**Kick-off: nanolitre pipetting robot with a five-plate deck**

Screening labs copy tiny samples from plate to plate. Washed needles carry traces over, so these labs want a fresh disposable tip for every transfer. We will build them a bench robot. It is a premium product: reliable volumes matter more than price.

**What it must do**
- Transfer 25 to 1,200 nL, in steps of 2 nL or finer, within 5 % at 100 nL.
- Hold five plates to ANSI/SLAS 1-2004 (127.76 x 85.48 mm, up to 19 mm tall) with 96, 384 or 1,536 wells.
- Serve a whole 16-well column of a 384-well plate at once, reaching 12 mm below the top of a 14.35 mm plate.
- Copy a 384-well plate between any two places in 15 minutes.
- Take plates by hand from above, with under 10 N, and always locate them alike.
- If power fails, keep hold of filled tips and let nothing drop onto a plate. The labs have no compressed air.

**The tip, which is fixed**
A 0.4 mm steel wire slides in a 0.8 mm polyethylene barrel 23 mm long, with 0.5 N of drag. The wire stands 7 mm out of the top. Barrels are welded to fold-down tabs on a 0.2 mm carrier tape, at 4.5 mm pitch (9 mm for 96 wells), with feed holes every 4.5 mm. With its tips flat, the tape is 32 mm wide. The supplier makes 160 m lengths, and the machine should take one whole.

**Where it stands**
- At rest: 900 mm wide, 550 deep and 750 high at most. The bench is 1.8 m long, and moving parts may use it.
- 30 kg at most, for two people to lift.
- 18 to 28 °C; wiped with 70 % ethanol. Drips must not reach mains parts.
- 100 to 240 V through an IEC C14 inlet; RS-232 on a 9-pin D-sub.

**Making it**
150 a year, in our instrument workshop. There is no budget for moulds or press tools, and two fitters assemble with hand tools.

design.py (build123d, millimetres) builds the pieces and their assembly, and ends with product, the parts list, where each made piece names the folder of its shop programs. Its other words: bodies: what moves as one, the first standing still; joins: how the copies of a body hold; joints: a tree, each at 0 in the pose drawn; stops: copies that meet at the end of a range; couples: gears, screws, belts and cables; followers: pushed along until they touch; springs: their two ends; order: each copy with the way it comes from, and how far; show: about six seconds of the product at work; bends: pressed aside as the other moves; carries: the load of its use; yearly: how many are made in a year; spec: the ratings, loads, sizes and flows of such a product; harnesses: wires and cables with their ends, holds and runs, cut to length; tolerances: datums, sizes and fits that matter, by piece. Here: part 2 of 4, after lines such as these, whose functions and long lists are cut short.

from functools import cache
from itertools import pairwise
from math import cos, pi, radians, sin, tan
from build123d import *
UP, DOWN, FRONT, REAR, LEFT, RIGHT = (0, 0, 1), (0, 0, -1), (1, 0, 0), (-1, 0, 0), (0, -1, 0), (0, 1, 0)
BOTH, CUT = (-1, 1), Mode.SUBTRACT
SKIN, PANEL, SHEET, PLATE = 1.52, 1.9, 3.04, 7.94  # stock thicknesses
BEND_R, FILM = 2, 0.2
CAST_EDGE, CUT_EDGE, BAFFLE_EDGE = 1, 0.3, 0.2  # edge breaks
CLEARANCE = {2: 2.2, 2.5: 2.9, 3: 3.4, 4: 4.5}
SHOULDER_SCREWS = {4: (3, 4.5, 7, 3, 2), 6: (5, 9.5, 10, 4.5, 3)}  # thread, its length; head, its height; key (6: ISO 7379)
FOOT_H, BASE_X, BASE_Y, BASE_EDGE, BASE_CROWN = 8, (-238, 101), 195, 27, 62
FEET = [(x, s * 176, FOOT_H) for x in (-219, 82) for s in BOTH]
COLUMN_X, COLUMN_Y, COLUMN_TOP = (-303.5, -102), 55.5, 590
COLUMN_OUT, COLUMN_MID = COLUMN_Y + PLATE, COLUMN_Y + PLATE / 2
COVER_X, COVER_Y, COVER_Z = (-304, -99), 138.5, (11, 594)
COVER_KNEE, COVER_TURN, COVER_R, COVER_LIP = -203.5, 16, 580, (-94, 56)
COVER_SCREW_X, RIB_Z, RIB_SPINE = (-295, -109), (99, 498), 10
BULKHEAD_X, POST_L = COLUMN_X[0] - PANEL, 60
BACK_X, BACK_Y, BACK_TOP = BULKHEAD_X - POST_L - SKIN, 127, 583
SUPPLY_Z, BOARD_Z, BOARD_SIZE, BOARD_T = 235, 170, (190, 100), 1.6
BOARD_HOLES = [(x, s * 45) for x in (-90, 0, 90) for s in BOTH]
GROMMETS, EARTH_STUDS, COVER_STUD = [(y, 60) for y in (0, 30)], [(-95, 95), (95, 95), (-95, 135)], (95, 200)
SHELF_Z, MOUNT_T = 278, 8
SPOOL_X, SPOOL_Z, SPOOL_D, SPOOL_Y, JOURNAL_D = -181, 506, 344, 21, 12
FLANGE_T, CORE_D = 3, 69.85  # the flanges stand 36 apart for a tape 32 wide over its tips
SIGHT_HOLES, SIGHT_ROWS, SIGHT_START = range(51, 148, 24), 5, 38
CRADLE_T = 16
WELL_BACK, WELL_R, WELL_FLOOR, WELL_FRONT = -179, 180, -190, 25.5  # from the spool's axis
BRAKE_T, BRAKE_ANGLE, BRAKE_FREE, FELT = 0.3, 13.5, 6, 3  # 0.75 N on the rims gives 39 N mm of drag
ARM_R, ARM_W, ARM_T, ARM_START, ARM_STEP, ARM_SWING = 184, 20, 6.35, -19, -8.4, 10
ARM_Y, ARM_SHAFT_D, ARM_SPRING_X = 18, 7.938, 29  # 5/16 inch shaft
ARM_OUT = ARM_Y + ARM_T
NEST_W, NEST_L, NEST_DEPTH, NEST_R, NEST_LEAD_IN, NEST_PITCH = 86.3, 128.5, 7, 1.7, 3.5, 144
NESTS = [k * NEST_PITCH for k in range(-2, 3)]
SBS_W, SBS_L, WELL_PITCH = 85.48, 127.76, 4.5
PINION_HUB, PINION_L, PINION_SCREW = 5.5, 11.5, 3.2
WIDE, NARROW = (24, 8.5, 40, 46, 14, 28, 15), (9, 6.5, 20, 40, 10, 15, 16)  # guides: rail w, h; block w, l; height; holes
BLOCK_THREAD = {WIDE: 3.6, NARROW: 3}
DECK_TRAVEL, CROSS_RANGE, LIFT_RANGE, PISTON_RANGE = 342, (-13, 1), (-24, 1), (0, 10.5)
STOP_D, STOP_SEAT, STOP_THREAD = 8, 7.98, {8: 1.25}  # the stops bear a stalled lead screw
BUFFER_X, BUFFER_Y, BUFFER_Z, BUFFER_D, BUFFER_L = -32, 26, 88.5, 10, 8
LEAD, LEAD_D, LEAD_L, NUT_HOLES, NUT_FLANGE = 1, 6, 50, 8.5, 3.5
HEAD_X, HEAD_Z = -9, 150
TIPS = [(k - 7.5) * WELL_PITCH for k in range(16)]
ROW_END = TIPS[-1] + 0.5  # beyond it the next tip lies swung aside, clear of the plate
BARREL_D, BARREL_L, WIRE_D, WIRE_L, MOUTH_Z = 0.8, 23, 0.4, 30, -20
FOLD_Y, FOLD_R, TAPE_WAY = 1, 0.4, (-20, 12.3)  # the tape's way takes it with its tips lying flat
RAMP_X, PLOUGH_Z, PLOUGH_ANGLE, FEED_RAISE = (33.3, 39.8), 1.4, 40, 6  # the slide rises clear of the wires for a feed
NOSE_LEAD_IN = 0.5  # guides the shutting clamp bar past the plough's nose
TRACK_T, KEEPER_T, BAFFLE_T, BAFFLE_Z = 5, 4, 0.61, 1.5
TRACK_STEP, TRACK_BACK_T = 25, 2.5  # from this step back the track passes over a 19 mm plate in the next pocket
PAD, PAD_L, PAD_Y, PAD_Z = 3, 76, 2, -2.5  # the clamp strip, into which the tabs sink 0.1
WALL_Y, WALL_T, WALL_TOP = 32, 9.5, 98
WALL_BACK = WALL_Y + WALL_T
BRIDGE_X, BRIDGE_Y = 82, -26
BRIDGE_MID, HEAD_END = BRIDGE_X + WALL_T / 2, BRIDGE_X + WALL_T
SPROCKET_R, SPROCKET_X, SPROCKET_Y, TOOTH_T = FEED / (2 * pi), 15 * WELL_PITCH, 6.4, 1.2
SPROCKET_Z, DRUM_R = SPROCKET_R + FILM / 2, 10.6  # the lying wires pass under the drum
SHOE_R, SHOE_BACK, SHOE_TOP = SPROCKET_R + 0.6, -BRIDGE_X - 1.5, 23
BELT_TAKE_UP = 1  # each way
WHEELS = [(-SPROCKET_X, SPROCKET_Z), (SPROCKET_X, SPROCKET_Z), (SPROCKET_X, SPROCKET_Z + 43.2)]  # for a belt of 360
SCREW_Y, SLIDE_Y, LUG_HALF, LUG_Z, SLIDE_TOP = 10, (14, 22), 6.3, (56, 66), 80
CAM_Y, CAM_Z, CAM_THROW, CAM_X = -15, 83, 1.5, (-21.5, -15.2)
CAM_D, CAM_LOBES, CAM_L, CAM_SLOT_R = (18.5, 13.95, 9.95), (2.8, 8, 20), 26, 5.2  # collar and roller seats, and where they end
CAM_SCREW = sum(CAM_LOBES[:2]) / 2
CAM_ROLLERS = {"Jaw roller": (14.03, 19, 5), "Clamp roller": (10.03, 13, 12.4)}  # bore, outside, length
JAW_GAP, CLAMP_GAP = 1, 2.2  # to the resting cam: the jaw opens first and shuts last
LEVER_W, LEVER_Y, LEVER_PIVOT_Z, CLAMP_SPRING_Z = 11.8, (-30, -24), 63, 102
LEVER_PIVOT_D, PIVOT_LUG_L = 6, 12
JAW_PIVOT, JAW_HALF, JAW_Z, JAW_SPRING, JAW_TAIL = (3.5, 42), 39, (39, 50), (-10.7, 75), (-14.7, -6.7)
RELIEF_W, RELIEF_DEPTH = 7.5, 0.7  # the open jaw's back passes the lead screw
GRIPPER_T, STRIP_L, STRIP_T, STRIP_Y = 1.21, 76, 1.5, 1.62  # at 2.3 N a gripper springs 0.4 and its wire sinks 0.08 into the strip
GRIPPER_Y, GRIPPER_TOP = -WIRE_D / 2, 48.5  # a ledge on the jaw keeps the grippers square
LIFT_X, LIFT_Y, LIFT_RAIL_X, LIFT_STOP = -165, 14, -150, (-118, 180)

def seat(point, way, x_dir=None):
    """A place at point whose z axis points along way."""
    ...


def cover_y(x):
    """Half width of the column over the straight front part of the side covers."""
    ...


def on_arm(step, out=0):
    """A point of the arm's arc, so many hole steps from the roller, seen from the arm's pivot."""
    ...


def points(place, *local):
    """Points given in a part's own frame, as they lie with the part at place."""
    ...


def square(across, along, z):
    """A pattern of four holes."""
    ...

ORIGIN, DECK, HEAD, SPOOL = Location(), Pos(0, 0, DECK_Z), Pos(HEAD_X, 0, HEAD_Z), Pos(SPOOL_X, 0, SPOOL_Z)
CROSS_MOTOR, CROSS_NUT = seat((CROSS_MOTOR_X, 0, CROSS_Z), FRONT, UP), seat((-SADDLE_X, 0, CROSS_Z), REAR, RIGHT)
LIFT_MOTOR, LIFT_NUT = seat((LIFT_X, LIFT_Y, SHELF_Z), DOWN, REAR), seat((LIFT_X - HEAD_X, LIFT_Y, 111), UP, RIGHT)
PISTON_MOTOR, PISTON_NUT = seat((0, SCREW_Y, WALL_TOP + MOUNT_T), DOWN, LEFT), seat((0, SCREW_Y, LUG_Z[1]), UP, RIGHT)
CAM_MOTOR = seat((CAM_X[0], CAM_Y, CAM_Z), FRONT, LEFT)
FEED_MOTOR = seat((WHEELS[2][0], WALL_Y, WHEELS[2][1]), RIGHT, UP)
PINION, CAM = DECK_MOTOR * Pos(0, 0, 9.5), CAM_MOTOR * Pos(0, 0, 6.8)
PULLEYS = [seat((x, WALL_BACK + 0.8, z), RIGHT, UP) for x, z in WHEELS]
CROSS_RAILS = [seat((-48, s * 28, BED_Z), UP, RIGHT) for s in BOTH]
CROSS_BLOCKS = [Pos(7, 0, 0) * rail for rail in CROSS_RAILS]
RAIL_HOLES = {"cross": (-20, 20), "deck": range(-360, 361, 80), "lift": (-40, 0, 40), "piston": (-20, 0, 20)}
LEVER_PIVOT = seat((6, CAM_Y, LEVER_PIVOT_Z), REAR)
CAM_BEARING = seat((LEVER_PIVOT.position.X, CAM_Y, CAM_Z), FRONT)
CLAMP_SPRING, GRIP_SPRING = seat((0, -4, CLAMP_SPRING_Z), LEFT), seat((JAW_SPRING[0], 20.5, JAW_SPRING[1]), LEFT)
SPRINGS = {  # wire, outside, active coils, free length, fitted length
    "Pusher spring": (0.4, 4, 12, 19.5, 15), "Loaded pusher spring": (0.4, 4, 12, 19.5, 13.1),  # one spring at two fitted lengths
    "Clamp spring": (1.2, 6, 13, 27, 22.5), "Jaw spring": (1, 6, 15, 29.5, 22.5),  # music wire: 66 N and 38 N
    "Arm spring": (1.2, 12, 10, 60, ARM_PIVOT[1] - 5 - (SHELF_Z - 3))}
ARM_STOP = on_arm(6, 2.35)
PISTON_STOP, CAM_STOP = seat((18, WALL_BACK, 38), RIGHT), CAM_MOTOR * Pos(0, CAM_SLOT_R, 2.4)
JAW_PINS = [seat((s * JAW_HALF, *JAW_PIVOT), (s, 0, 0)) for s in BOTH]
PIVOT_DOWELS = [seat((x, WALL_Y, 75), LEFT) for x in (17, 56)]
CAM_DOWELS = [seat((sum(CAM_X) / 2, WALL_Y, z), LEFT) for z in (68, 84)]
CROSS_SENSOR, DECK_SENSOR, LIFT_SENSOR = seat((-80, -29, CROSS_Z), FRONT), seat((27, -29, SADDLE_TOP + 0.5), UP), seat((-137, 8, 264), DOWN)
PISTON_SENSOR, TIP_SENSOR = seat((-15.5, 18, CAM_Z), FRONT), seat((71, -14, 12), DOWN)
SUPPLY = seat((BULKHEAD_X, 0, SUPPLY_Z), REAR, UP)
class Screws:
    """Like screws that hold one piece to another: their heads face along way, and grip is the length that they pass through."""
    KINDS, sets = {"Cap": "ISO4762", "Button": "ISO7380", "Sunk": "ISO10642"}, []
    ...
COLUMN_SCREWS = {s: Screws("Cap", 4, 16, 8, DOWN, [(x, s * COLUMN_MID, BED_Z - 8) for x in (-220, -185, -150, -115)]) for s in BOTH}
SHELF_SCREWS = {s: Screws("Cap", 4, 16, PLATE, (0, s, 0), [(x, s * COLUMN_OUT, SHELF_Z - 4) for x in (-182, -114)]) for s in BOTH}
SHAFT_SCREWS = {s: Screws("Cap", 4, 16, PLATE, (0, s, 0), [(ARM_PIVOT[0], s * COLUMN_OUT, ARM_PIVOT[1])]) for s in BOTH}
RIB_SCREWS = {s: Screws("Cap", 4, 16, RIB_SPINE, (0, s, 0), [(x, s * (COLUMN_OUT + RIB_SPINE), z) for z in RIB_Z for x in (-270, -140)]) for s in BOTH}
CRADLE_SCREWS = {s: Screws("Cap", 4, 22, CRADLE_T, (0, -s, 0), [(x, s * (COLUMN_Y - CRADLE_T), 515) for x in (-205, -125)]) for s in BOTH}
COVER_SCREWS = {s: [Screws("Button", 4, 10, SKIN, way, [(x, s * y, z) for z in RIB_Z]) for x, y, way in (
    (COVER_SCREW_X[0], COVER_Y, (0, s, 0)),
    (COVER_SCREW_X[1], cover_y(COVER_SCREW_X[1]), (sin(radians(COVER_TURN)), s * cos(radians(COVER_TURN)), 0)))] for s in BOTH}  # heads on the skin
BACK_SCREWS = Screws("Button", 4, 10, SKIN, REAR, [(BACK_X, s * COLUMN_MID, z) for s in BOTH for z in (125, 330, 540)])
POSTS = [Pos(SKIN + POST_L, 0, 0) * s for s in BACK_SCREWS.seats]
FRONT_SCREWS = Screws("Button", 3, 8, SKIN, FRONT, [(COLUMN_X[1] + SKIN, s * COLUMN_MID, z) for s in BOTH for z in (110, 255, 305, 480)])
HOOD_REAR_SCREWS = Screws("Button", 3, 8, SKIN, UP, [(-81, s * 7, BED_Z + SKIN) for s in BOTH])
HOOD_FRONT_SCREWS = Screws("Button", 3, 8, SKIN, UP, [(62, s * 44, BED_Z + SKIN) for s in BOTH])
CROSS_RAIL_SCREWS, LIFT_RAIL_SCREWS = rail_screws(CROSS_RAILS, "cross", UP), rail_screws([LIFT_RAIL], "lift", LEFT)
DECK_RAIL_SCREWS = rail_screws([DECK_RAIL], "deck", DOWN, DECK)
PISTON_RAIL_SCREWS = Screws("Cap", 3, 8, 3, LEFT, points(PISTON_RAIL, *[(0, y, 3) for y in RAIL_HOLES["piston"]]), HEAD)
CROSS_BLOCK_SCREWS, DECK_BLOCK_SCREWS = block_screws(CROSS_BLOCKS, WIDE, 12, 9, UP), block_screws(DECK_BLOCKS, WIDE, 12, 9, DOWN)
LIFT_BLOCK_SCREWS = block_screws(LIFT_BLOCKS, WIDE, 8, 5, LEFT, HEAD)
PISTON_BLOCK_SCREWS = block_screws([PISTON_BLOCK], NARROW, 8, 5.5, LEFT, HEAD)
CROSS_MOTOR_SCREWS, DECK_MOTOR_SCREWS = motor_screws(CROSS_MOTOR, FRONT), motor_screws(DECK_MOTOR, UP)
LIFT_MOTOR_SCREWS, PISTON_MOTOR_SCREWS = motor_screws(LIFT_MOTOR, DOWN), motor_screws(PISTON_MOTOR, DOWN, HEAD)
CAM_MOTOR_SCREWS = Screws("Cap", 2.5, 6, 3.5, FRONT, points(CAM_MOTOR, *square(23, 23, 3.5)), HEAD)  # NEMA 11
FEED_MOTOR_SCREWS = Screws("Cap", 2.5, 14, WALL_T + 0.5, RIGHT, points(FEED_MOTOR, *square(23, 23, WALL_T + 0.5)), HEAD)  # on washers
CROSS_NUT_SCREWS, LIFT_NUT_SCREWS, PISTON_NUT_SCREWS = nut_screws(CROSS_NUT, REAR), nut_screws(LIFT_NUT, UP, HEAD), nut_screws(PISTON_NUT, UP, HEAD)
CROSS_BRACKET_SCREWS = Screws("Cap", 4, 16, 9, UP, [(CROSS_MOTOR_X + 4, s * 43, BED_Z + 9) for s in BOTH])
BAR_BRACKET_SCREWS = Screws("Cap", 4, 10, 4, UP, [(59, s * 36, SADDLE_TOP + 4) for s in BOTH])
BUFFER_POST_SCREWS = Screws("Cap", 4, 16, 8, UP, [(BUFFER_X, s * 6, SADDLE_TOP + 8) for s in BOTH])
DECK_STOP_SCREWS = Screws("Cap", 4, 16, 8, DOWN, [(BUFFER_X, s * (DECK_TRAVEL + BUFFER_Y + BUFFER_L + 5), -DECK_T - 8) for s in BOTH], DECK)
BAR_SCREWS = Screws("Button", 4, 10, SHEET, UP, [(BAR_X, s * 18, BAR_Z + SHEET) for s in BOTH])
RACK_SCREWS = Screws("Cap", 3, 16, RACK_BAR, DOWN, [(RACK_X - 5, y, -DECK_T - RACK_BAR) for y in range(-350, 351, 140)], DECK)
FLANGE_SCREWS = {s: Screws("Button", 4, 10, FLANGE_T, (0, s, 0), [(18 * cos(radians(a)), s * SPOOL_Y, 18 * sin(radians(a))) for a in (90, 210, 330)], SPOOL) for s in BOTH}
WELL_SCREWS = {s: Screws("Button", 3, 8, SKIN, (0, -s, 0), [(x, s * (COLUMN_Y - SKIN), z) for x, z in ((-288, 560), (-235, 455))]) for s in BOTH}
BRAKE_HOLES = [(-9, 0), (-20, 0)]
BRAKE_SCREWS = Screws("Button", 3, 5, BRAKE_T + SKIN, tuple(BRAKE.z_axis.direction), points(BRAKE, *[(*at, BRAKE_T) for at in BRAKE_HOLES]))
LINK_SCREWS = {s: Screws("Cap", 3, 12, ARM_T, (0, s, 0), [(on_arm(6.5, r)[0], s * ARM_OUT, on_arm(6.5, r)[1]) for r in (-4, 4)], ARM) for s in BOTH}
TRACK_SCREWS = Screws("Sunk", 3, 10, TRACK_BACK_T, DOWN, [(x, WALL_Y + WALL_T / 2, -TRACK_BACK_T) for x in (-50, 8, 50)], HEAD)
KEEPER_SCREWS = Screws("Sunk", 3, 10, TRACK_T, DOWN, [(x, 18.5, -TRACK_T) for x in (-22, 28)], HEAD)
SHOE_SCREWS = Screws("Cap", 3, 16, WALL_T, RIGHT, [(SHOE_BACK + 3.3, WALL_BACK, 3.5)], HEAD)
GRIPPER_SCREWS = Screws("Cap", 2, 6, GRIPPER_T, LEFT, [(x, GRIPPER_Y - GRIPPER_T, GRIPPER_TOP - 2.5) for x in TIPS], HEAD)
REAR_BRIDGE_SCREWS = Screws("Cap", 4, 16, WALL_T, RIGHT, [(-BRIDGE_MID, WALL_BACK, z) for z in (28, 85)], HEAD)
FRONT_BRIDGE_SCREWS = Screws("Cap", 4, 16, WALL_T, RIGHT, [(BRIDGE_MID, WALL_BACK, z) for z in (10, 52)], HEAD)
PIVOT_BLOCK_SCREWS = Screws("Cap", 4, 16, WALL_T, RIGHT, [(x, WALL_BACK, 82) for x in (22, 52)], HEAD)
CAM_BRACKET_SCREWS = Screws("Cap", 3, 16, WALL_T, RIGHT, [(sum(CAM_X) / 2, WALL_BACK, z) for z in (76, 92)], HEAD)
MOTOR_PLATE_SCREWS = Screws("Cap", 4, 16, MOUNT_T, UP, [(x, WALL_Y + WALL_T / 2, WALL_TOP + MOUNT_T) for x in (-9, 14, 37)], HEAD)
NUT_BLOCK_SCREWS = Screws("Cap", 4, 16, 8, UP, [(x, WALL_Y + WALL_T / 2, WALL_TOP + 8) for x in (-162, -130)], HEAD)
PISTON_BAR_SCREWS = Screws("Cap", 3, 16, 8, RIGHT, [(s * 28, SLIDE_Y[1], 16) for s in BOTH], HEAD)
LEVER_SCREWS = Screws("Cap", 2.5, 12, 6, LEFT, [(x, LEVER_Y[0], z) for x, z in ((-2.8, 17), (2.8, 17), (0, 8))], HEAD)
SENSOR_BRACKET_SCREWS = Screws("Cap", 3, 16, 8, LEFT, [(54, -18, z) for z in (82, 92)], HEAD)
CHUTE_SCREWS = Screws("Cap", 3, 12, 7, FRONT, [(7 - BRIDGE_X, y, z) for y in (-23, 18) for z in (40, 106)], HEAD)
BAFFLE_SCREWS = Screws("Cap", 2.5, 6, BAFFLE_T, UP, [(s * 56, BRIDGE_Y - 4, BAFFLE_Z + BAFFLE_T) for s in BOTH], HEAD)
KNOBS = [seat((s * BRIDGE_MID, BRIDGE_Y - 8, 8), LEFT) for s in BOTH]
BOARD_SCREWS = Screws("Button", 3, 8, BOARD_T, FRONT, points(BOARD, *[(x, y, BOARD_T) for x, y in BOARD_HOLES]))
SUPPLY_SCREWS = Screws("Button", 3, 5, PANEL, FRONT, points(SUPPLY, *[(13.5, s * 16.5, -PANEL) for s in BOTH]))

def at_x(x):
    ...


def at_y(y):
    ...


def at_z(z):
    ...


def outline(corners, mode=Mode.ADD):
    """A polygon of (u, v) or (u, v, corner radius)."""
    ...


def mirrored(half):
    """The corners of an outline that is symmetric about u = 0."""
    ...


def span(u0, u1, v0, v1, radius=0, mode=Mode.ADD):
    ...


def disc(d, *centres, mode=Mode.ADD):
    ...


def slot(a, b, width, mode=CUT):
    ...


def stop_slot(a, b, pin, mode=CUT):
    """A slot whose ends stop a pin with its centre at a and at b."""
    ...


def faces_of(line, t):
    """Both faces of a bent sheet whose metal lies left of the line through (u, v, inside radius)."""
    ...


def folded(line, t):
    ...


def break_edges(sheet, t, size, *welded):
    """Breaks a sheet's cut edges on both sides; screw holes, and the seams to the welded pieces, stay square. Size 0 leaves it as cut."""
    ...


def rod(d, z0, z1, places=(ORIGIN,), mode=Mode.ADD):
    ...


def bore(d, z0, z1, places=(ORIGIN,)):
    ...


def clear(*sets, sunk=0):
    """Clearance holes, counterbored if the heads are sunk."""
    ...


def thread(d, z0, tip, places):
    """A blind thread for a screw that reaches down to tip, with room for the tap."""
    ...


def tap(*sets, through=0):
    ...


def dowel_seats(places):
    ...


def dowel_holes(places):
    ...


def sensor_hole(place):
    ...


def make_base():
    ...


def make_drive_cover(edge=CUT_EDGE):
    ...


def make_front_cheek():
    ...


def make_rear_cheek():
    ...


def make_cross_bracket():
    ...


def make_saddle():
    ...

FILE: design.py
def make_cover_rib():
    inside, spine = SKIN / cos(radians(COVER_TURN)), COLUMN_OUT + RIB_SPINE
    to_rib = Pos(0, 0, -RIB_Z[0])
    with BuildPart() as p:
        with BuildSketch():
            outline([(-300, COLUMN_OUT), (-104, COLUMN_OUT), (-104, cover_y(-104) - inside), (-120, cover_y(-120) - inside), (-120, spine, 5),
                     (-287, spine, 5), (-287, COVER_Y - SKIN), (-300, COVER_Y - SKIN)])
        extrude(amount=PLATE / 2, both=True)
        bore(4.5, 0, -RIB_SPINE, [to_rib * s for s in RIB_SCREWS[1].seats[:2]])
        thread(4, 0, -10, [to_rib * s.seats[0] for s in COVER_SCREWS[1]])
    return p.part


def make_controller_board():
    with BuildPart() as p:
        with BuildSketch():
            Rectangle(*BOARD_SIZE)
            disc(3.2, *BOARD_HOLES, mode=CUT)
        extrude(amount=BOARD_T)
    return p.part


# Spool and guide arm
WELL_LINE = [(WELL_FRONT, WELL_FLOOR + 16), (WELL_FRONT, WELL_FLOOR, BEND_R), (-WELL_R * 2**0.5 - WELL_FLOOR, WELL_FLOOR, BEND_R),
             (WELL_BACK, -WELL_R * 2**0.5 - WELL_BACK, BEND_R), (WELL_BACK, BACK_TOP - 2.5 - SPOOL_Z)]


def make_spool_well():
    """With its cheeks, a tight trough that shuts the spool off from the supply and the board, and catches what falls in."""
    with BuildPart() as p:
        with BuildSketch(Plane.XZ):
            folded(WELL_LINE, SKIN)
        extrude(amount=COLUMN_Y - SKIN, both=True)
        bore(4.2, 0, -5, [SPOOL.inverse() * s for s in BRAKE_SCREWS.seats])
    return p.part


def make_well_cheek():
    with BuildPart() as p:
        with BuildSketch(Plane.XZ):
            outline(faces_of(WELL_LINE, SKIN)[1] + [(-100, WELL_LINE[-1][1], 5)])
        extrude(amount=SKIN / 2, both=True)
        bore(3.4, -COLUMN_Y, COLUMN_Y, [SPOOL.inverse() * s for s in WELL_SCREWS[1].seats])
    return p.part


def make_brake_spring():
    with BuildPart() as p:
        with BuildSketch(Plane.XZ):
            folded([(-26, 0), (0, 0, 1.5), (60, 60 * tan(radians(BRAKE_ANGLE)))], BRAKE_T)
        extrude(amount=30, both=True)
        with BuildSketch():
            outline([(x, y, r) for y, x, r in mirrored([(5, -26, 2), (5, 33, 3), (SPOOL_Y + 3, 33, 2), (SPOOL_Y + 3, 49, 2)])])
            disc(3.4, *BRAKE_HOLES, mode=CUT)
        extrude(amount=20, mode=Mode.INTERSECT)
    return p.part


def make_brake_pad():  # rubs on both rims, so that the spool stops with the feed
    with BuildPart() as p:
        with BuildSketch():
            RectangleRounded(14, 2 * SPOOL_Y + 4, 1)
        extrude(amount=FELT)
    return p.part


def make_cradle():
    half = JOURNAL_D / 2 + 0.15
    with BuildPart() as p:
        with BuildSketch(Plane.XZ):
            outline([(-34, -18, 2), (78, -18, 2), (78, 38), (68, 50, 2), (half + 6, 30, 2), (half, 18), (-half, 18), (-half - 2, 50, 2), (-34, 50, 2)])
            slot((0, 0.15), (0, 18), 2 * half)
            disc(4.5, *[(s.position.X - SPOOL_X, s.position.Z - SPOOL_Z) for s in CRADLE_SCREWS[1].seats], mode=CUT)
        extrude(amount=CRADLE_T / 2, both=True)
    return p.part


HUB_PROFILE = [(5, 54), (JOURNAL_D / 2, 53), (JOURNAL_D / 2, 39), (10, 39), (10, SPOOL_Y - FLANGE_T), (CORE_D / 2, SPOOL_Y - FLANGE_T)]
TAPE_SLOT = 6  # takes the end of the tape


def make_spool_hub():
    with BuildPart() as p:
        with BuildSketch():
            outline([(0, 54), *HUB_PROFILE, *[(r, -y) for r, y in reversed(HUB_PROFILE)], (0, -54)])
        revolve(axis=Axis.Y)
        with BuildSketch(Plane.XZ):
            span(-1.6, 1.6, CORE_D / 2 - TAPE_SLOT, CORE_D)
        extrude(amount=SPOOL_Y, both=True, mode=CUT)
        tap(*FLANGE_SCREWS.values())
    return p.part


def make_spool_flange():
    with BuildPart() as p:
        with BuildSketch(Plane.XZ):
            Circle(SPOOL_D / 2)
            Circle(10.15, mode=CUT)
            for radius in SIGHT_HOLES:
                with PolarLocations(radius, SIGHT_ROWS, SIGHT_START):
                    Circle(4, mode=CUT)
            disc(4.5, *[(s.position.X, s.position.Z) for s in FLANGE_SCREWS[1].seats], mode=CUT)
        extrude(amount=FLANGE_T / 2, both=True)
    return p.part


def make_arm_link():
    with BuildPart() as p:
        with BuildSketch(Plane.XZ):
            SlotArc(Edge.make_three_point_arc(on_arm(0), on_arm(3), on_arm(7)), ARM_W)
            disc(8.5, *[on_arm(k) for k in (1, 2, 3, 4, 5, 7)], mode=CUT)
            disc(5.98, on_arm(0), mode=CUT)
            stop_slot(ARM_STOP, Vector(ARM_STOP).rotate(Axis.Z, ARM_SWING), STOP_D)
            disc(3.4, *[(s.position.X, s.position.Z) for s in LINK_SCREWS[1].seats], mode=CUT)
        extrude(amount=ARM_T / 2, both=True)
    return p.part


def make_arm_hub():
    with BuildPart() as p:
        with BuildSketch(Plane.XZ):
            span(-8, 37.5, -8, 12)
            span(-8, 8, 7, 12, mode=CUT)  # the spool's rims pass over this step
            disc(8.02, (0, 0), mode=CUT)
        extrude(amount=ARM_Y, both=True)
        bore(13, -8, -5, [Pos(ARM_SPRING_X, 0, 0)])
        tap(*LINK_SCREWS.values())
    return p.part


def make_arm_shaft():
    with BuildPart() as p:
        with BuildSketch(Plane.XZ):
            span(0, ARM_SHAFT_D / 2, -COLUMN_Y, COLUMN_Y)
            for s in BOTH:
                span(3, 5, s * (ARM_OUT + 0.2), s * (ARM_OUT + 0.95), mode=CUT)  # DIN 6799 grooves
        revolve(axis=Axis.Z)
        thread(4, 0, PLATE - 16, [seat((0, 0, s * COLUMN_Y), (0, 0, s)) for s in BOTH])
    return p.part


def make_roller():
    end = ARM_Y - 0.4
    with BuildPart() as p:
        with BuildSketch(Plane.XZ):
            span(3.1, 10, -end, end)
            span(8, 11, 1.5 - end, end - 1.5, mode=CUT)
        revolve(axis=Axis.Z)
    return p.part


def make_roller_pin():
    with BuildPart() as p:
        with BuildSketch(Plane.XZ):
            outline([(0, -16), (2.5, -16), (3, -15.5), (3, 0), (8, 0), (8, 1.2), (7, 2.2), (0, 2.2)])
        revolve(axis=Axis.Z)
    return p.part


# Head
def make_head_plate():
    x, z = LIFT_STOP[0] - HEAD_X, LIFT_STOP[1] - HEAD_Z
    with BuildPart() as p:
        with BuildSketch(at_y(WALL_BACK)):
            outline([(-170, 0), (HEAD_END, 0), (HEAD_END, 60), (83, 72, 2), (61, 72, 7), (61, WALL_TOP, 2), (-170, WALL_TOP)])
            disc(10.01, *WHEELS[:2], mode=CUT)
            for (u, _, v), width in zip(points(FEED_MOTOR, (0, 0, 0), *square(23, 23, 0)), (22.4, 3.4, 3.4, 3.4, 3.4)):
                slot((u, v - BELT_TAKE_UP), (u, v + BELT_TAKE_UP), width)
            disc(6.5, *[(s.position.X, s.position.Z) for s in PISTON_BAR_SCREWS.seats], mode=CUT)  # the piston bar's screws come out here
            stop_slot(*[(x, z - end) for end in LIFT_RANGE], STOP_D)
        extrude(amount=WALL_T)
        clear(LIFT_BLOCK_SCREWS, sunk=6)
        clear(REAR_BRIDGE_SCREWS, FRONT_BRIDGE_SCREWS, PIVOT_BLOCK_SCREWS, CAM_BRACKET_SCREWS, SHOE_SCREWS)
        dowel_seats(PIVOT_DOWELS + CAM_DOWELS)
        tap(PISTON_RAIL_SCREWS, through=WALL_T)
        tap(TRACK_SCREWS, MOTOR_PLATE_SCREWS, NUT_BLOCK_SCREWS)
        bore(STOP_D, 0, -WALL_T, [PISTON_STOP])
    return p.part


def make_nut_block():
    with BuildPart() as p:
        with BuildSketch(at_z(WALL_TOP)):
            span(-168, -123, 0, WALL_BACK + 2, 2)
        extrude(amount=LIFT_NUT.position.Z - WALL_TOP)
        bore(10.2, 0, -14, [LIFT_NUT])
        clear(NUT_BLOCK_SCREWS, sunk=6)
        tap(LIFT_NUT_SCREWS)
    return p.part


def make_tape_track():
    """The tape runs on its top, and the tabs fold over its front edge."""
    with BuildPart() as p:
        with BuildSketch(Plane.YZ):
            span(FOLD_Y, WALL_BACK, -TRACK_T, 0)
            span(TRACK_STEP, WALL_BACK, -TRACK_T, -TRACK_BACK_T, mode=CUT)
            span(SPROCKET_Y - 1.2, SPROCKET_Y + TOOTH_T + 1.2, -1.6, 0, mode=CUT)
        extrude(amount=HEAD_END - 2, both=True)
        with BuildSketch(at_z(PAD_Z + PAD / 2)):
            span(-42, 42, -6, PAD_Y + PAD / 2, 3.3)
        extrude(amount=-TRACK_T, mode=CUT)
        with Locations(*TRACK_SCREWS.seats, *KEEPER_SCREWS.seats):
            CounterSinkHole(1.7, 3.36, counter_sink_angle=90)
    return p.part


def make_clamp_strip():  # shares the clamp's force among the barrels
    with BuildPart() as p:
        with BuildSketch():
            outline(mirrored([((PAD_L - PAD) / 2, -PAD / 2), ((PAD_L + PAD) / 2, PAD / 2)]))
        extrude(amount=PAD / 2, both=True)
    return p.part


def make_tape_keeper():
    """Holds the tape down while its tabs are folded. At the outlet its plough meets each spent barrel's top, and swings the tip 76 degrees back in one pitch."""
    (x, y), back, end = (ROW_END + 0.2, -0.7), 15.5, 56
    with BuildPart() as p:
        with BuildSketch():
            outline([(-ROW_END, 3.5), (ROW_END, 3.5), (ROW_END, back, 1.7), (x + (back - y) / tan(radians(PLOUGH_ANGLE)), back, 1.7), (x, y), (x + NOSE_LEAD_IN, -1.5),
                     (end, -1.5, 1), (end, 22.5, 1), (-ROW_END, 22.5)])
        extrude(amount=KEEPER_T)
        with BuildSketch():
            span(-ROW_END, ROW_END, 0, TAPE_WAY[1])
        extrude(amount=FILM + 0.3, mode=CUT)
        with BuildSketch():
            outline([(x, -2), (end, -2), (end, back), (x + 5, back), (x, 3)])
        extrude(amount=PLOUGH_Z, mode=CUT)
        with BuildSketch(Plane.XZ):
            outline([(-ROW_END, 0), (3.2 - ROW_END, 0), (-ROW_END, 3.2)])  # leads a new tape in
        extrude(amount=30, both=True, mode=CUT)
        tap(KEEPER_SCREWS, through=KEEPER_T)
    return p.part


def make_tape_shoe():  # turns a new tape onto the inlet sprocket's teeth
    x, z = WHEELS[0]
    with BuildPart() as p:
        with BuildSketch(at_y(WALL_Y)):
            outline([(SHOE_BACK, 0), (x - 5.5, 0), (x - 5.5, z), (x - SHOE_R, z), (SHOE_BACK + 1, SHOE_TOP), (SHOE_BACK, SHOE_TOP)])
            disc(2 * SHOE_R, (x, z), mode=CUT)
        extrude(amount=WALL_Y - SPROCKET_Y - TOOTH_T - 0.6)
        tap(SHOE_SCREWS)
    return p.part


def make_rear_bridge():
    with BuildPart() as p:
        with BuildSketch(at_x(-HEAD_END)):
            span(BRIDGE_Y, WALL_Y, 2, 138)
        extrude(amount=WALL_T)
        with BuildSketch(at_x(SHOE_BACK)):
            span(BRIDGE_Y, WALL_Y, 0, SHOE_TOP + 0.5)  # the shoe's edge lies behind the tape's way
        extrude(amount=WALL_T, mode=CUT)
        tap(REAR_BRIDGE_SCREWS)
        tap(CHUTE_SCREWS, through=WALL_T)
        thread(3, -8, -14, KNOBS[:1])
    return p.part


def make_front_bridge():
    with BuildPart() as p:
        with BuildSketch(at_x(BRIDGE_X)):
            outline([(BRIDGE_Y, 2), (WALL_Y, 2), (WALL_Y, 58), (-14, 58, 2), (-14, 18, 7), (BRIDGE_Y, 18, 3)])
            span(-4, 16, -3, 18, 3.5, CUT)  # spent tips leave here
        extrude(amount=WALL_T)
        tap(FRONT_BRIDGE_SCREWS)
        thread(3, -8, -14, KNOBS[1:])
    return p.part


def make_tape_chute():
    with BuildPart() as p:
        with BuildSketch(at_y(22)):
            outline([(-BRIDGE_X, 26), (7 - BRIDGE_X, 26), (7 - BRIDGE_X, 118), (18 - BRIDGE_X, 118), (18 - BRIDGE_X, 138),
                     (9 - BRIDGE_X, 138), (4 - BRIDGE_X, 133), (4 - BRIDGE_X, 128), (-BRIDGE_X, 128)])  # the ramp leads the tips in
        extrude(amount=22 - BRIDGE_Y)
        with BuildSketch(at_x(-BRIDGE_X)):
            left, right = TAPE_WAY
            outline([(left, 20), (right, 20), (right, 110, 10), (right + 8, 130), (left - 3, 130), (left, 110, 10)])  # its mouth flares
        extrude(amount=4, mode=CUT)
        clear(CHUTE_SCREWS)
    return p.part


def make_baffle_holder():
    with BuildPart() as p:
        with BuildSketch(Plane.XZ):
            outline([(51, -4.5), (HEAD_END + 4, -4.5, 6), (HEAD_END + 4, 15, 9), (78, 15, 5), (78, BAFFLE_Z, 5), (51, BAFFLE_Z)])
            disc(3.4, (BRIDGE_MID, 8), mode=CUT)
        extrude(amount=4, both=True)
        bore(2.5, -5, 2, [Pos(BAFFLE_SCREWS.seats[1].position.X, 0, 0)])
    return p.part


def make_baffle(edge=BAFFLE_EDGE):
    """The edge of its falling ramp bears near each arriving tip's root and swings it down, at about 45 degrees to the feed."""
    foot, top = RAMP_X
    wing = [(60, BRIDGE_Y - 8, 2), (51, BRIDGE_Y - 8, 2), (51, BRIDGE_Y + 1, 1.5)]  # between the wings it stays clear of the next plate
    with BuildPart() as p:
        with BuildSketch(Plane.XZ):
            folded(mirrored([(-60, BAFFLE_Z), (-top, BAFFLE_Z, 2.5), (-foot, -TRACK_T, 2.5)]), BAFFLE_T)
        extrude(amount=40)
        with BuildSketch():
            outline(mirrored(wing) + [(-60, -3.9, 2), (-36, -3.9, 6), (-28, -0.8, 10), (foot - 1.2, -0.8, 0.6), (foot - 1.2, -14.5, 1), (60, -14.5, 2)])
        extrude(amount=10, both=True, mode=Mode.INTERSECT)
        break_edges(p.part, BAFFLE_T, edge)
        clear(BAFFLE_SCREWS)
    return p.part


SPROCKET_PROFILE = [(2.2, 50), (2.495, 49.7), (2.495, WALL_Y - 0.8 - SPROCKET_Y), (3.2, WALL_Y - 0.8 - SPROCKET_Y), (3.2, 23), (6, 23), (6, 5),
                    (DRUM_R, 5), (DRUM_R, TOOTH_T), (12.6, TOOTH_T), (12.6, 0)]


def make_sprocket():
    tooth = [(10.4, -0.85, 0.65), (11.6, -0.75), (12.55, -0.3), (12.55, 0.3), (11.6, 0.75), (10.4, 0.85, 0.65)]
    with BuildPart() as p:
        with BuildSketch(Plane.XZ):
            outline([(0, 50), *SPROCKET_PROFILE[:-2], (0, TOOTH_T)])
        revolve(axis=Axis.Z)
        with BuildSketch():
            turns = [2 * pi * k / len(TIPS) for k in range(len(TIPS))]
            outline([(u * cos(a) - v * sin(a), u * sin(a) + v * cos(a), *r) for a in turns for u, v, *r in tooth])
        extrude(amount=TOOTH_T)
        thread(5, 0, -8, [seat((0, 0, 0), DOWN)])
    return p.part


def make_piston_slide():
    x, z = PISTON_STOP.position.X, PISTON_STOP.position.Z
    with BuildPart() as p:
        with BuildSketch(at_y(SLIDE_Y[1])):
            outline([(-46, 10), (46, 10), (46, 48), (11, 48, 4.5), (11, LUG_Z[1]), (JAW_TAIL[0], LUG_Z[1]), (JAW_TAIL[0], 48, 4.5), (-46, 48)])
            span(*JAW_TAIL, LUG_Z[1], SLIDE_TOP)  # seats the jaw's spring and trips the home sensor
            stop_slot(*[(x, z - end) for end in PISTON_RANGE], STOP_D)
        extrude(amount=SLIDE_Y[1] - SLIDE_Y[0])
        with BuildSketch(at_y(SLIDE_Y[0])):
            span(-LUG_HALF, LUG_HALF, *LUG_Z)
            for s in BOTH:
                span(s * (JAW_HALF + 0.2), s * 46, 15, 48)
        extrude(amount=16)
        clear(PISTON_BLOCK_SCREWS, sunk=4)
        clear(PISTON_BAR_SCREWS)
        bore(10.2, 0, -10, [PISTON_NUT])
        tap(PISTON_NUT_SCREWS)
        bore(4.03, 0, 7, JAW_PINS)
        bore(6.3, 0, 7, [GRIP_SPRING])
    return p.part


def make_piston_bar():
    """The grippers hang in its slot and pinch the wires against the strip on its rear wall."""
    with BuildPart() as p:
        with BuildSketch(Plane.YZ):
            outline([(-14, 5.5), (-6, 5.5), (-6, 14), (STRIP_Y, 14), (STRIP_Y, 5.5), (SLIDE_Y[0], 5.5), (SLIDE_Y[0], 22), (-11, 22), (-14, 19)])
        extrude(amount=JAW_HALF, both=True)
        with BuildSketch(at_z(22)):
            span(-36.5, 36.5, -6, STRIP_Y, 2.5)
        extrude(amount=-9, mode=CUT)
        tap(PISTON_BAR_SCREWS)
    return p.part


STRIP_PROFILE = [(0, -3.5), (0, 3.5), (-STRIP_T, 3.5), (-STRIP_T, -2.2), (-0.6, -3.5)]


def make_grip_strip():  # its bevel comes down over the wires
    with BuildPart() as p:
        with BuildSketch(Plane.YZ):
            outline(STRIP_PROFILE)
        extrude(amount=STRIP_L / 2, both=True)
    return p.part


def cam_face(roller, gap):
    """Where the face lies that stands so far behind a resting roller."""
    return CAM_Y - CAM_THROW + CAM_ROLLERS[roller][1] / 2 + gap


def make_jaw():
    """Rocks on two shoulder screws; the spring behind its tail shuts it and the cam opens it."""
    (low, high), (rear, front) = JAW_Z, JAW_TAIL
    with BuildPart() as p:
        with BuildSketch(at_y(6.5)):
            outline([(-JAW_HALF, low), (JAW_HALF, low), (JAW_HALF, high), (front, high, 3.5), (front, CAM_Z + 3), (rear, CAM_Z + 3),
                     (rear, high, 3.5), (-JAW_HALF, high)])
        extrude(amount=6.5 - cam_face("Jaw roller", JAW_GAP))
        with BuildSketch(at_y(GRIPPER_Y - GRIPPER_T)):
            span(-JAW_HALF, JAW_HALF, low, CAM_Z - PISTON_RANGE[1] - 2)
        extrude(amount=10, mode=CUT)
        with BuildSketch(at_y(GRIPPER_Y)):
            span(-JAW_HALF, JAW_HALF, low, GRIPPER_TOP)
        extrude(amount=GRIPPER_T, mode=CUT)
        with BuildSketch(at_y(6.5)):
            span(-RELIEF_W / 2, RELIEF_W / 2, low, high + 1)
        extrude(amount=RELIEF_DEPTH, mode=CUT)
        tap(GRIPPER_SCREWS, through=7)
        thread(3, 0, -4.5, JAW_PINS)
        bore(6.3, 10, SPRINGS["Jaw spring"][4], [GRIP_SPRING])
    return p.part


def make_gripper():
    """A flat leaf for each wire, which springs by itself."""
    with BuildPart() as p:
        with BuildSketch(Plane.XZ):
            outline(mirrored([(1.6, 6, 0.6), (1.6, JAW_Z[0] - 2), (2.1, JAW_Z[0]), (2.1, GRIPPER_TOP)]))
            disc(CLEARANCE[2], (0, GRIPPER_SCREWS.seats[0].position.Z), mode=CUT)
        extrude(amount=GRIPPER_T)
    return p.part


def make_clamp_bar():
    vee = BARREL_D / 2 / sin(radians(45))
    with BuildPart() as p:
        with BuildSketch(at_y(LEVER_Y[1])):
            outline(mirrored([(ROW_END - 1, -3.2), (ROW_END + 5.2, 3, 3.5), (48, 3), (48, 13), (6, 13, 4.5), (6, 21)]))
        extrude(amount=-8)
        with BuildSketch(at_y(0.1)):
            outline(mirrored([(ROW_END - 1, -3.2), (ROW_END, -2.2), (ROW_END, 2.5)]))
        extrude(amount=0.1 - LEVER_Y[1])
        with BuildSketch(at_z(-4)), Locations(*[(x, 0) for x in TIPS]):
            outline([(0, -vee), (1, 1 - vee), (-1, 1 - vee)])  # a vee centres each barrel
        extrude(amount=7, mode=CUT)
        tap(LEVER_SCREWS, through=8)
    return p.part


def make_clamp_lever():
    """The spring behind its top shuts the clamp; the cam opens it by the prong."""
    (front, back), prong, z = LEVER_Y, cam_face("Clamp roller", CLAMP_GAP), LEVER_PIVOT_Z
    with BuildPart() as p:
        with BuildSketch(Plane.YZ):
            outline([(front, 3), (back, -2), (back, z - 6, 3.5), (prong + 1, z - 6), (prong + 4, z), (prong + 4, CAM_Z + 4, 1), (prong, CAM_Z + 4, 1),
                     (prong, z + 7, 3.5), (back, z + 7, 3.5), (back, 107), (front, 107, 2)])
            disc(LEVER_PIVOT_D + 0.03, (CAM_Y, z), mode=CUT)
        extrude(amount=LEVER_W / 2, both=True)
        clear(LEVER_SCREWS)
        bore(6.4, 10, SPRINGS["Clamp spring"][4], [CLAMP_SPRING])
    return p.part


def make_cam():
    with BuildPart() as p:
        for d, length in zip(CAM_D, CAM_LOBES):
            rod(d, 0, length, [Pos(CAM_THROW, 0, 0)])
        rod(6.995, 0, CAM_L)  # for the pivot block's ball bearing
        bore(5.01, 0, CAM_L)
        with BuildSketch():
            SlotArc(Edge.make_circle(CAM_SLOT_R, start_angle=93, end_angle=267), 3.1)  # half a turn between its stops
        extrude(amount=2, mode=CUT)
        bore(3, 0, 11, [seat((0, 0, CAM_SCREW), FRONT)])
    return p.part


def make_cam_roller(name):
    inside, outside, length = CAM_ROLLERS[name]
    with BuildPart() as p:
        rod(outside, 0, length)
        bore(inside, 0, length)
    return p.part


def make_cam_bracket():
    with BuildPart() as p:
        with BuildSketch(at_x(CAM_X[0])):
            outline([(CAM_Y - 15.5, 67.5, 1), (4, 67.5, 7), (10, 63), (WALL_Y, 63), (WALL_Y, WALL_TOP - 0.3), (CAM_Y - 15.5, WALL_TOP - 0.3, 1)])
        extrude(amount=CAM_X[1] - CAM_X[0])
        bore(22.03, 0, 2.2, [CAM_MOTOR])
        bore(6, 0, 7, [CAM_MOTOR])
        bore(2.48, -1, 6, [CAM_STOP])
        clear(CAM_MOTOR_SCREWS, sunk=3)
        tap(CAM_BRACKET_SCREWS)
        dowel_holes(CAM_DOWELS)
        sensor_hole(PISTON_SENSOR)
    return p.part


def make_pivot_block():
    x, top = LEVER_PIVOT.position.X, WALL_TOP - 0.3
    with BuildPart() as p:
        with BuildSketch(at_z(70)):
            outline([(x, -24), (44, -24), (44, -10, 6.5), (61, -10), (61, WALL_Y), (13, WALL_Y), (13, -6, 6.5), (x, -6)])
        extrude(amount=top - 70)
        chamfer(p.edges().group_by(Axis.Z)[-1].sort_by(Axis.Y)[0], 5)
        with BuildSketch(at_z(70)):
            span(x, x + PIVOT_LUG_L, CAM_Y - 5, CAM_Y + 5)
        extrude(amount=LEVER_PIVOT_Z - 5 - 70)
        bore(SHOULDER_SCREWS[LEVER_PIVOT_D][0], 0, -PIVOT_LUG_L, [LEVER_PIVOT])
        bore(13.99, 0, 6.5, [CAM_BEARING])
        dowel_holes(PIVOT_DOWELS)
        tap(PIVOT_BLOCK_SCREWS, SENSOR_BRACKET_SCREWS)
    return p.part


def make_motor_plate():
    with BuildPart() as p:
        with BuildSketch(at_z(WALL_TOP)):
            span(-23, 46, -14, WALL_BACK, 2)
            disc(22.2, (0, SCREW_Y), mode=CUT)
        extrude(amount=MOUNT_T)
        clear(PISTON_MOTOR_SCREWS, sunk=4)
        clear(MOTOR_PLATE_SCREWS)
        bore(6.4, 0, 10, [CLAMP_SPRING])
    return p.part


def make_sensor_bracket():
    with BuildPart() as p:
        with BuildSketch(at_y(-10)):
            outline([(50.5, 20, 1), (77, 20, 2), (77, 29, 2), (60, 29, 3.5), (60, 55, 3.5), (66, 55, 1), (66, 84, 1), (61, 84, 3.5), (61, 103, 2), (50.5, 103, 2)])
            slot((54, 79), (54, 95), 3.6)
        extrude(amount=8)
        sensor_hole(TIP_SENSOR)
    return p.part


def label(w, h):
    """A self-adhesive warning label, without its print."""
    with BuildPart() as p:
        with BuildSketch():
            RectangleRounded(w, h, 1.5)
        extrude(amount=FILM)
    return p.part


def make_lever_label():
    return label(10.5, 78)


def make_head_label():
    return label(33, 20)

def make_deck_label():
    return label(104, 12)


# The start of a tape as it lies in the head: waiting tips, the first set clamped, and the bare leader; the rest is left off
MOUTHS = [Pos(x, 0, MOUTH_Z) for x in TIPS]
SWINGS = [1] * 6 + [16] + [90] * len(TIPS)  # degrees down from flat, as baffle and clamp hold them
LEADER = 11  # pitches


@cache
def tip_on_tab(swing):
    """One tip, swung about the fold of its tab. Only the clamped tips' wires are a piece of their own"""
    face, fold = BARREL_D / 2, Pos(0, FOLD_Y, -FOLD_R)
    place = fold * Rot(swing - 90, 0, 0) * fold.inverse()
    with BuildPart() as p:
        with BuildSketch(Plane.YZ):
            folded([(2, FILM), (FOLD_Y - (FOLD_R + FILM) * tan(radians(swing / 2)), FILM, FOLD_R), points(place, (0, face, -4))[0][1:]], FILM)
        extrude(amount=1.25, both=True)
        rod(BARREL_D, MOUTH_Z, MOUTH_Z + BARREL_L, [place])
        with Locations(place * Pos(0, face, -2.5)):
            Box(0.4, FILM, 2)  # ultrasonic weld
        if swing < 90:
            rod(WIRE_D, 0, MOUTH_Z + WIRE_L, [place])
        else:
            bore(WIRE_D - 0.01, -3, -2)  # the weld closes the bore to a seal 0.4 long, with 0.5 N of drag
            bore(WIRE_D + 0.01, MOUTH_Z, -2.7)
            bore(WIRE_D + 0.01, -2.3, MOUTH_Z + BARREL_L)
    return p.part


def make_tip_tape():
    holes = [(k - 15) * WELL_PITCH for k in range(len(SWINGS) + LEADER + 1)]
    with BuildPart() as p:
        with BuildSketch():
            span(holes[0] - WELL_PITCH / 2, holes[-1] + WELL_PITCH / 2, 2, 12)
            with Locations(*[(x, SPROCKET_Y + TOOTH_T / 2) for x in holes]):
                Rectangle(1.7, 1.6, mode=CUT)
        extrude(amount=FILM)
        add([Pos(x + WELL_PITCH / 2, 0, 0) * tip_on_tab(swing) for x, swing in zip(holes, SWINGS)])
    return p.part


def make_tip_pistons():  # 126 nL a millimetre
    with BuildPart() as p:
        rod(WIRE_D, 0, WIRE_L, MOUTHS)
    return p.part


def make_spring(name):
    wire, outside, _, _, fitted = SPRINGS[name]
    with BuildPart() as p:
        rod(outside, 0, fitted)
        bore(outside - 2 * wire, 0, fitted)
    return p.part


# Bought parts
def hexagon(flats, z0, z1):
    with BuildPart() as p:
        with BuildSketch(at_z(z0)):
            RegularPolygon(flats / 2, 6, major_radius=False)
        extrude(amount=z1 - z0)
    return p.part


def turned(*profile):
    with BuildPart() as p:
        with BuildSketch(Plane.XZ):
            outline(profile)
        revolve(axis=Axis.Z)
    return p.part


@cache
def make_screw(kind, d, length):
    r = d / 2
    if kind == "Cap":
        head, key = {2: (1.9, 1.5), 2.5: (2.25, 2), 3: (2.75, 2.5), 4: (3.5, 3)}[d]
        return turned((0, -length), (r, -length), (r, 0), (head, 0), (head, d), (0, d)) - hexagon(key, 0.45 * d, d)
    key = {3: 2, 4: 2.5}[d]
    if kind == "Button":
        return turned((0, -length), (r, -length), (r, 0), (1.9 * r, 0), (1.9 * r, 0.2 * r), (1.1 * r, 1.1 * r, 0.6 * r), (0, 1.1 * r)) - hexagon(key, 0.4 * r, d)
    return turned((0, -length), (r, -length), (r, -1.24 * r), (2.24 * r, 0), (0, 0)) - hexagon(key, -0.9 * r, 0)


def screws(piece):
    return [s.group * place * make_screw(s.kind, s.d, s.length) for s in Screws.sets if s.piece == piece for place in s.seats]


def make_lock_nut():
    return hexagon(5.5, 0, 2.4) + turned((0, 0), (2.6, 0), (2.6, 4, 0.5), (0, 4)) - Cylinder(1.5, 10)


def make_set_screw():
    return turned((0, -4), (1.15, -4), (1.5, -3.65), (1.5, 0), (0, 0)) - hexagon(1.5, -1.5, 0)


def make_shoulder_screw(length, d=4):
    m, tip, head, height, key = SHOULDER_SCREWS[d]
    r, top = d / 2 - 0.01, length + height
    return turned((0, -tip), (m / 2, -tip), (m / 2, 0), (r, 0), (r, length), (head / 2, length), (head / 2, top), (0, top)) - hexagon(key, top - key, top)


def make_dowel(d, length):
    return turned((0, 0), (0.4 * d, 0), (d / 2, 0.1 * d), (d / 2, length - 0.1 * d), (0.4 * d, length), (0, length))


def make_stop_screw(length):
    return hexagon(13, 0, 5.3) + turned((0, -length), (STOP_D / 2, -length), (STOP_D / 2, 0), (0, 0))


def make_jack_post():
    return hexagon(4.75, 0, 6) + turned((0, -8), (1.5, -8), (1.5, 0), (0, 0)) - Pos(0, 0, 6) * Cylinder(1.42, 10)  # 4-40 UNC inside


def ring(inside, outside, z0, z1):
    return turned((inside / 2, z0), (outside / 2, z0), (outside / 2, z1), (inside / 2, z1))


def make_foot():
    return turned((0, -FOOT_H), (9, -FOOT_H, 1.5), (11, 0), (2.5, 0), (2.5, 8), (0, 8))


def make_buffer():
    return turned((0, -10), (2, -10), (2, 0), (BUFFER_D / 2, 0), (BUFFER_D / 2, BUFFER_L), (0, BUFFER_L))


def make_knob():
    return turned((0, -14), (1.5, -14), (1.5, 0), (4.5, 0), (4.5, 6, 0.8), (0, 6))


def make_thumb_wheel():
    return turned((0, -8), (2.5, -8), (2.5, 0), (5, 0), (5, 7.5), (10, 7.5), (10, 11.5, 1), (0, 11.5))


def make_post():
    with BuildPart() as p:
        add(hexagon(6, 0, POST_L))
        rod(4, -9, 0)
        bore(4, POST_L - 11, POST_L)
    return p.part


def make_led():
    return turned((0, 0), (1.9, 0), (1.9, 1), (1.5, 1), (1.5, 5.16, 1.4), (0, 5.16)) + Pos(0, 0, -2) * Box(3, 0.5, 4)


def make_grommet():
    return turned((4, -1.5), (8, -1.5, 1), (8, 0), (6, 0), (6, PANEL), (8, PANEL), (8, PANEL + 1.5, 1), (4, PANEL + 1.5))


def make_tie_mount():
    with BuildPart() as p:
        Box(12.5, 12.5, 1, align=(Align.CENTER, Align.CENTER, Align.MIN))
        with BuildSketch(Plane.XZ):
            span(-3, 3, 1, 3.2)
            span(-1.5, 1.5, 1, 2.3, mode=CUT)
        extrude(amount=2, both=True)
    return p.part


def rail_section(guide, play=0, mode=Mode.ADD):
    half, h = guide[0] / 2 + play, guide[1]
    outline(mirrored([(half, 0), (half, h - 3.3), (half - 0.9, h - 2.4), (half, h - 1.5), (half, h + play)]), mode)


def make_rail(guide, length, holes):
    hole, head, under = (4.5, 8, 4) if guide is WIDE else (3.5, 6, 3)
    places = [Pos(0, y, 0) for y in RAIL_HOLES[holes]]
    with BuildPart() as p:
        with BuildSketch(Plane.XZ):
            rail_section(guide)
        extrude(amount=length / 2, both=True)
        bore(hole, 0, under, places)
        bore(head, under, guide[1], places)
    return p.part


def make_block(guide):
    _, _, w, length, h, across, along = guide
    with BuildPart() as p:
        with BuildSketch(Plane.XZ):
            span(-w / 2, w / 2, 0.22 * h, h)
            rail_section(guide, 0.02, CUT)
        extrude(amount=length / 2, both=True)
        bore(3, 0, -BLOCK_THREAD[guide], [Pos(c) for c in square(across, along, h)])
    return p.part


def make_stepper(size, length, shaft):
    grid, d = (31, 3) if size == 42 else (23, 2.5)
    with BuildPart() as p:
        for z0, z1, corner in ((0, -8, 0.07), (-8, 9 - length, 0.14), (9 - length, -length, 0.07)):
            with BuildSketch(at_z(z0)) as s:
                Rectangle(size, size)
                chamfer(s.vertices(), corner * size * (1 if size == 42 else 0.6))
            extrude(amount=z1 - z0)
        rod(22, 0, 2)
        bore(shaft + 0.04, -20, 2)
        bore(d, 0, -4.5, [Pos(c) for c in square(grid, grid, 0)])
        bore(1.3 * d, 0, 1.5, [Pos(c) for c in square(grid, grid, -length)])
    return p.part


def make_motor_shaft(length):
    with BuildPart() as p:
        rod(5, -20, length)
        with BuildSketch(at_z(5)):
            span(2, 3, -3, 3)
        extrude(amount=length, mode=CUT)
    return p.part


def make_lead_screw():
    return turned((0, -20), (LEAD_D / 2, -20), (LEAD_D / 2, LEAD_L), (0, LEAD_L))


def make_lead_nut():
    with BuildPart() as p:
        with BuildSketch():
            SlotOverall(24, 12)
            disc(3.4, (-NUT_HOLES, 0), (NUT_HOLES, 0), mode=CUT)
        extrude(amount=NUT_FLANGE)
        rod(10, -8.5, 0)
        bore(LEAD_D, -9, 4)
    return p.part


def make_pulley():
    with BuildPart() as p:
        add(turned((2.5, 0), (3.2, 0), (3.2, 0.5), (8, 0.5), (8, 7), (6.1, 7), (6.1, 14), (8, 14), (8, 15), (2.5, 15)))
        bore(3, 0, 9, [seat((0, 0, 3.8), FRONT)])
    return p.part


def make_belt():
    with BuildPart() as p:
        with BuildSketch(at_y(WALL_BACK + 14.3)):
            track = Wire.make_polygon(WHEELS)
            add(Face(track.offset_2d(7.4)))
            add(Face(track.offset_2d(6.1)), mode=CUT)
        extrude(amount=6)
    return p.part


def make_supply():
    with BuildPart() as p:
        with BuildSketch(Plane.XZ):
            outline([(-64.5, 0), (64.5, 0), (64.5, 30), (-52, 30), (-52, 20), (-64.5, 20)])
        extrude(amount=48.5, both=True)
        bore(3, -PANEL, -6, [SUPPLY.inverse() * s for s in SUPPLY_SCREWS.seats])
    return p.part


def make_inlet():
    with BuildPart() as p:
        with BuildSketch():
            RectangleRounded(50, 31, 2)
        extrude(amount=2)
        with BuildSketch(Plane.XZ):
            outline(mirrored([(23.5, 0), (23.5, -PANEL), (24.2, -PANEL), (23.5, -7), (23.5, -20)]))
        extrude(amount=13.6, both=True)
        with BuildSketch(at_z(2)):
            outline([(-22, -12), (-10, -12), (-5, -7), (-5, 7), (-10, 12), (-22, 12)])  # IEC 60320 C14
            with Locations((-16, -7), (-16, 7), (-12, 0)):
                Rectangle(4, 2, mode=CUT)
        extrude(amount=-16, mode=CUT)
        with BuildSketch(at_z(2)):
            span(10, 21, -9, 9, 1)
        extrude(amount=3)
    return p.part


def make_serial_socket():
    with BuildPart() as p:
        with BuildSketch():
            RectangleRounded(31, 12.5, 1)
            disc(3.2, (-12.5, 0), (12.5, 0), mode=CUT)
        extrude(amount=1)
        with BuildSketch():
            outline(mirrored([(7.4, -4, 2), (8.6, 4, 2)]))
        extrude(amount=7, both=True)
        with BuildSketch():
            outline(mirrored([(8.3, -5.35, 3), (10.2, 5.35, 3)]))  # rear shell
        extrude(amount=-4)
    return p.part


def make_microplate():  # ANSI/SLAS 1-2004 and 4-2004
    with BuildPart() as p:
        with BuildSketch():
            RectangleRounded(SBS_W, SBS_L, 3.18)
        extrude(amount=2.41)
        with BuildSketch(at_z(2.41)):
            RectangleRounded(81.5, 123.8, 2)
            with GridLocations(WELL_PITCH, WELL_PITCH, 16, 24):
                Circle(1.8, mode=CUT)
        extrude(amount=14.35 - 2.41)
    return p.part


PLATE_AT = DECK * Pos((SBS_W - NEST_W) / 2, NESTS[3] + (SBS_L - NEST_L) / 2, -NEST_DEPTH)
SCREW_MOTORS, LEAD_NUTS = [CROSS_MOTOR, HEAD * PISTON_MOTOR], [CROSS_NUT, HEAD * PISTON_NUT]
SENSORS = [CROSS_SENSOR, DECK_SENSOR, LIFT_SENSOR, HEAD * PISTON_SENSOR, HEAD * TIP_SENSOR]
SET_SCREWS = [hub * seat((tip + 4, 0, z), FRONT) for hub, tip, z in (
    (PINION, 2, PINION_SCREW), (HEAD * CAM, 2, CAM_SCREW), *[(HEAD * p, tip, 3.8) for p, tip in zip(PULLEYS, (2.495, 2.495, 2))])]
STUDS = [*[seat((COLUMN_X[0], *at), REAR) for at in EARTH_STUDS], seat((BACK_X, *COVER_STUD), FRONT)]
STUD_FACES = [stud * Pos(0, 0, t) for stud, t in zip(STUDS, (PANEL, PANEL, PANEL, SKIN))]
LUGS = [face * Pos(0, 0, 0.5) for face in STUD_FACES]  # each lead has its own stud, and a toothed washer under its ring


def each(places, piece, group=ORIGIN):
    return [group * place * piece for place in places]


if __name__ == "__main__":
    assembly = Compound(children=[
        ORIGIN * make_base(),  # Base-1
        *each([Pos(f) for f in FEET], make_foot()),  # Foot
        ORIGIN * make_drive_cover(),  # Drive cover-1
        ORIGIN * make_front_cheek(),  # Front cheek-1
        ORIGIN * make_rear_cheek(),  # Rear cheek-1
        ORIGIN * make_cross_bracket(),  # Cross bracket-1
        *each(CROSS_RAILS, make_rail(WIDE, 70, "cross")),  # Cross rail
        *each(CROSS_BLOCKS, make_block(WIDE)),  # Cross carriage
        ORIGIN * make_saddle(),  # Saddle-1
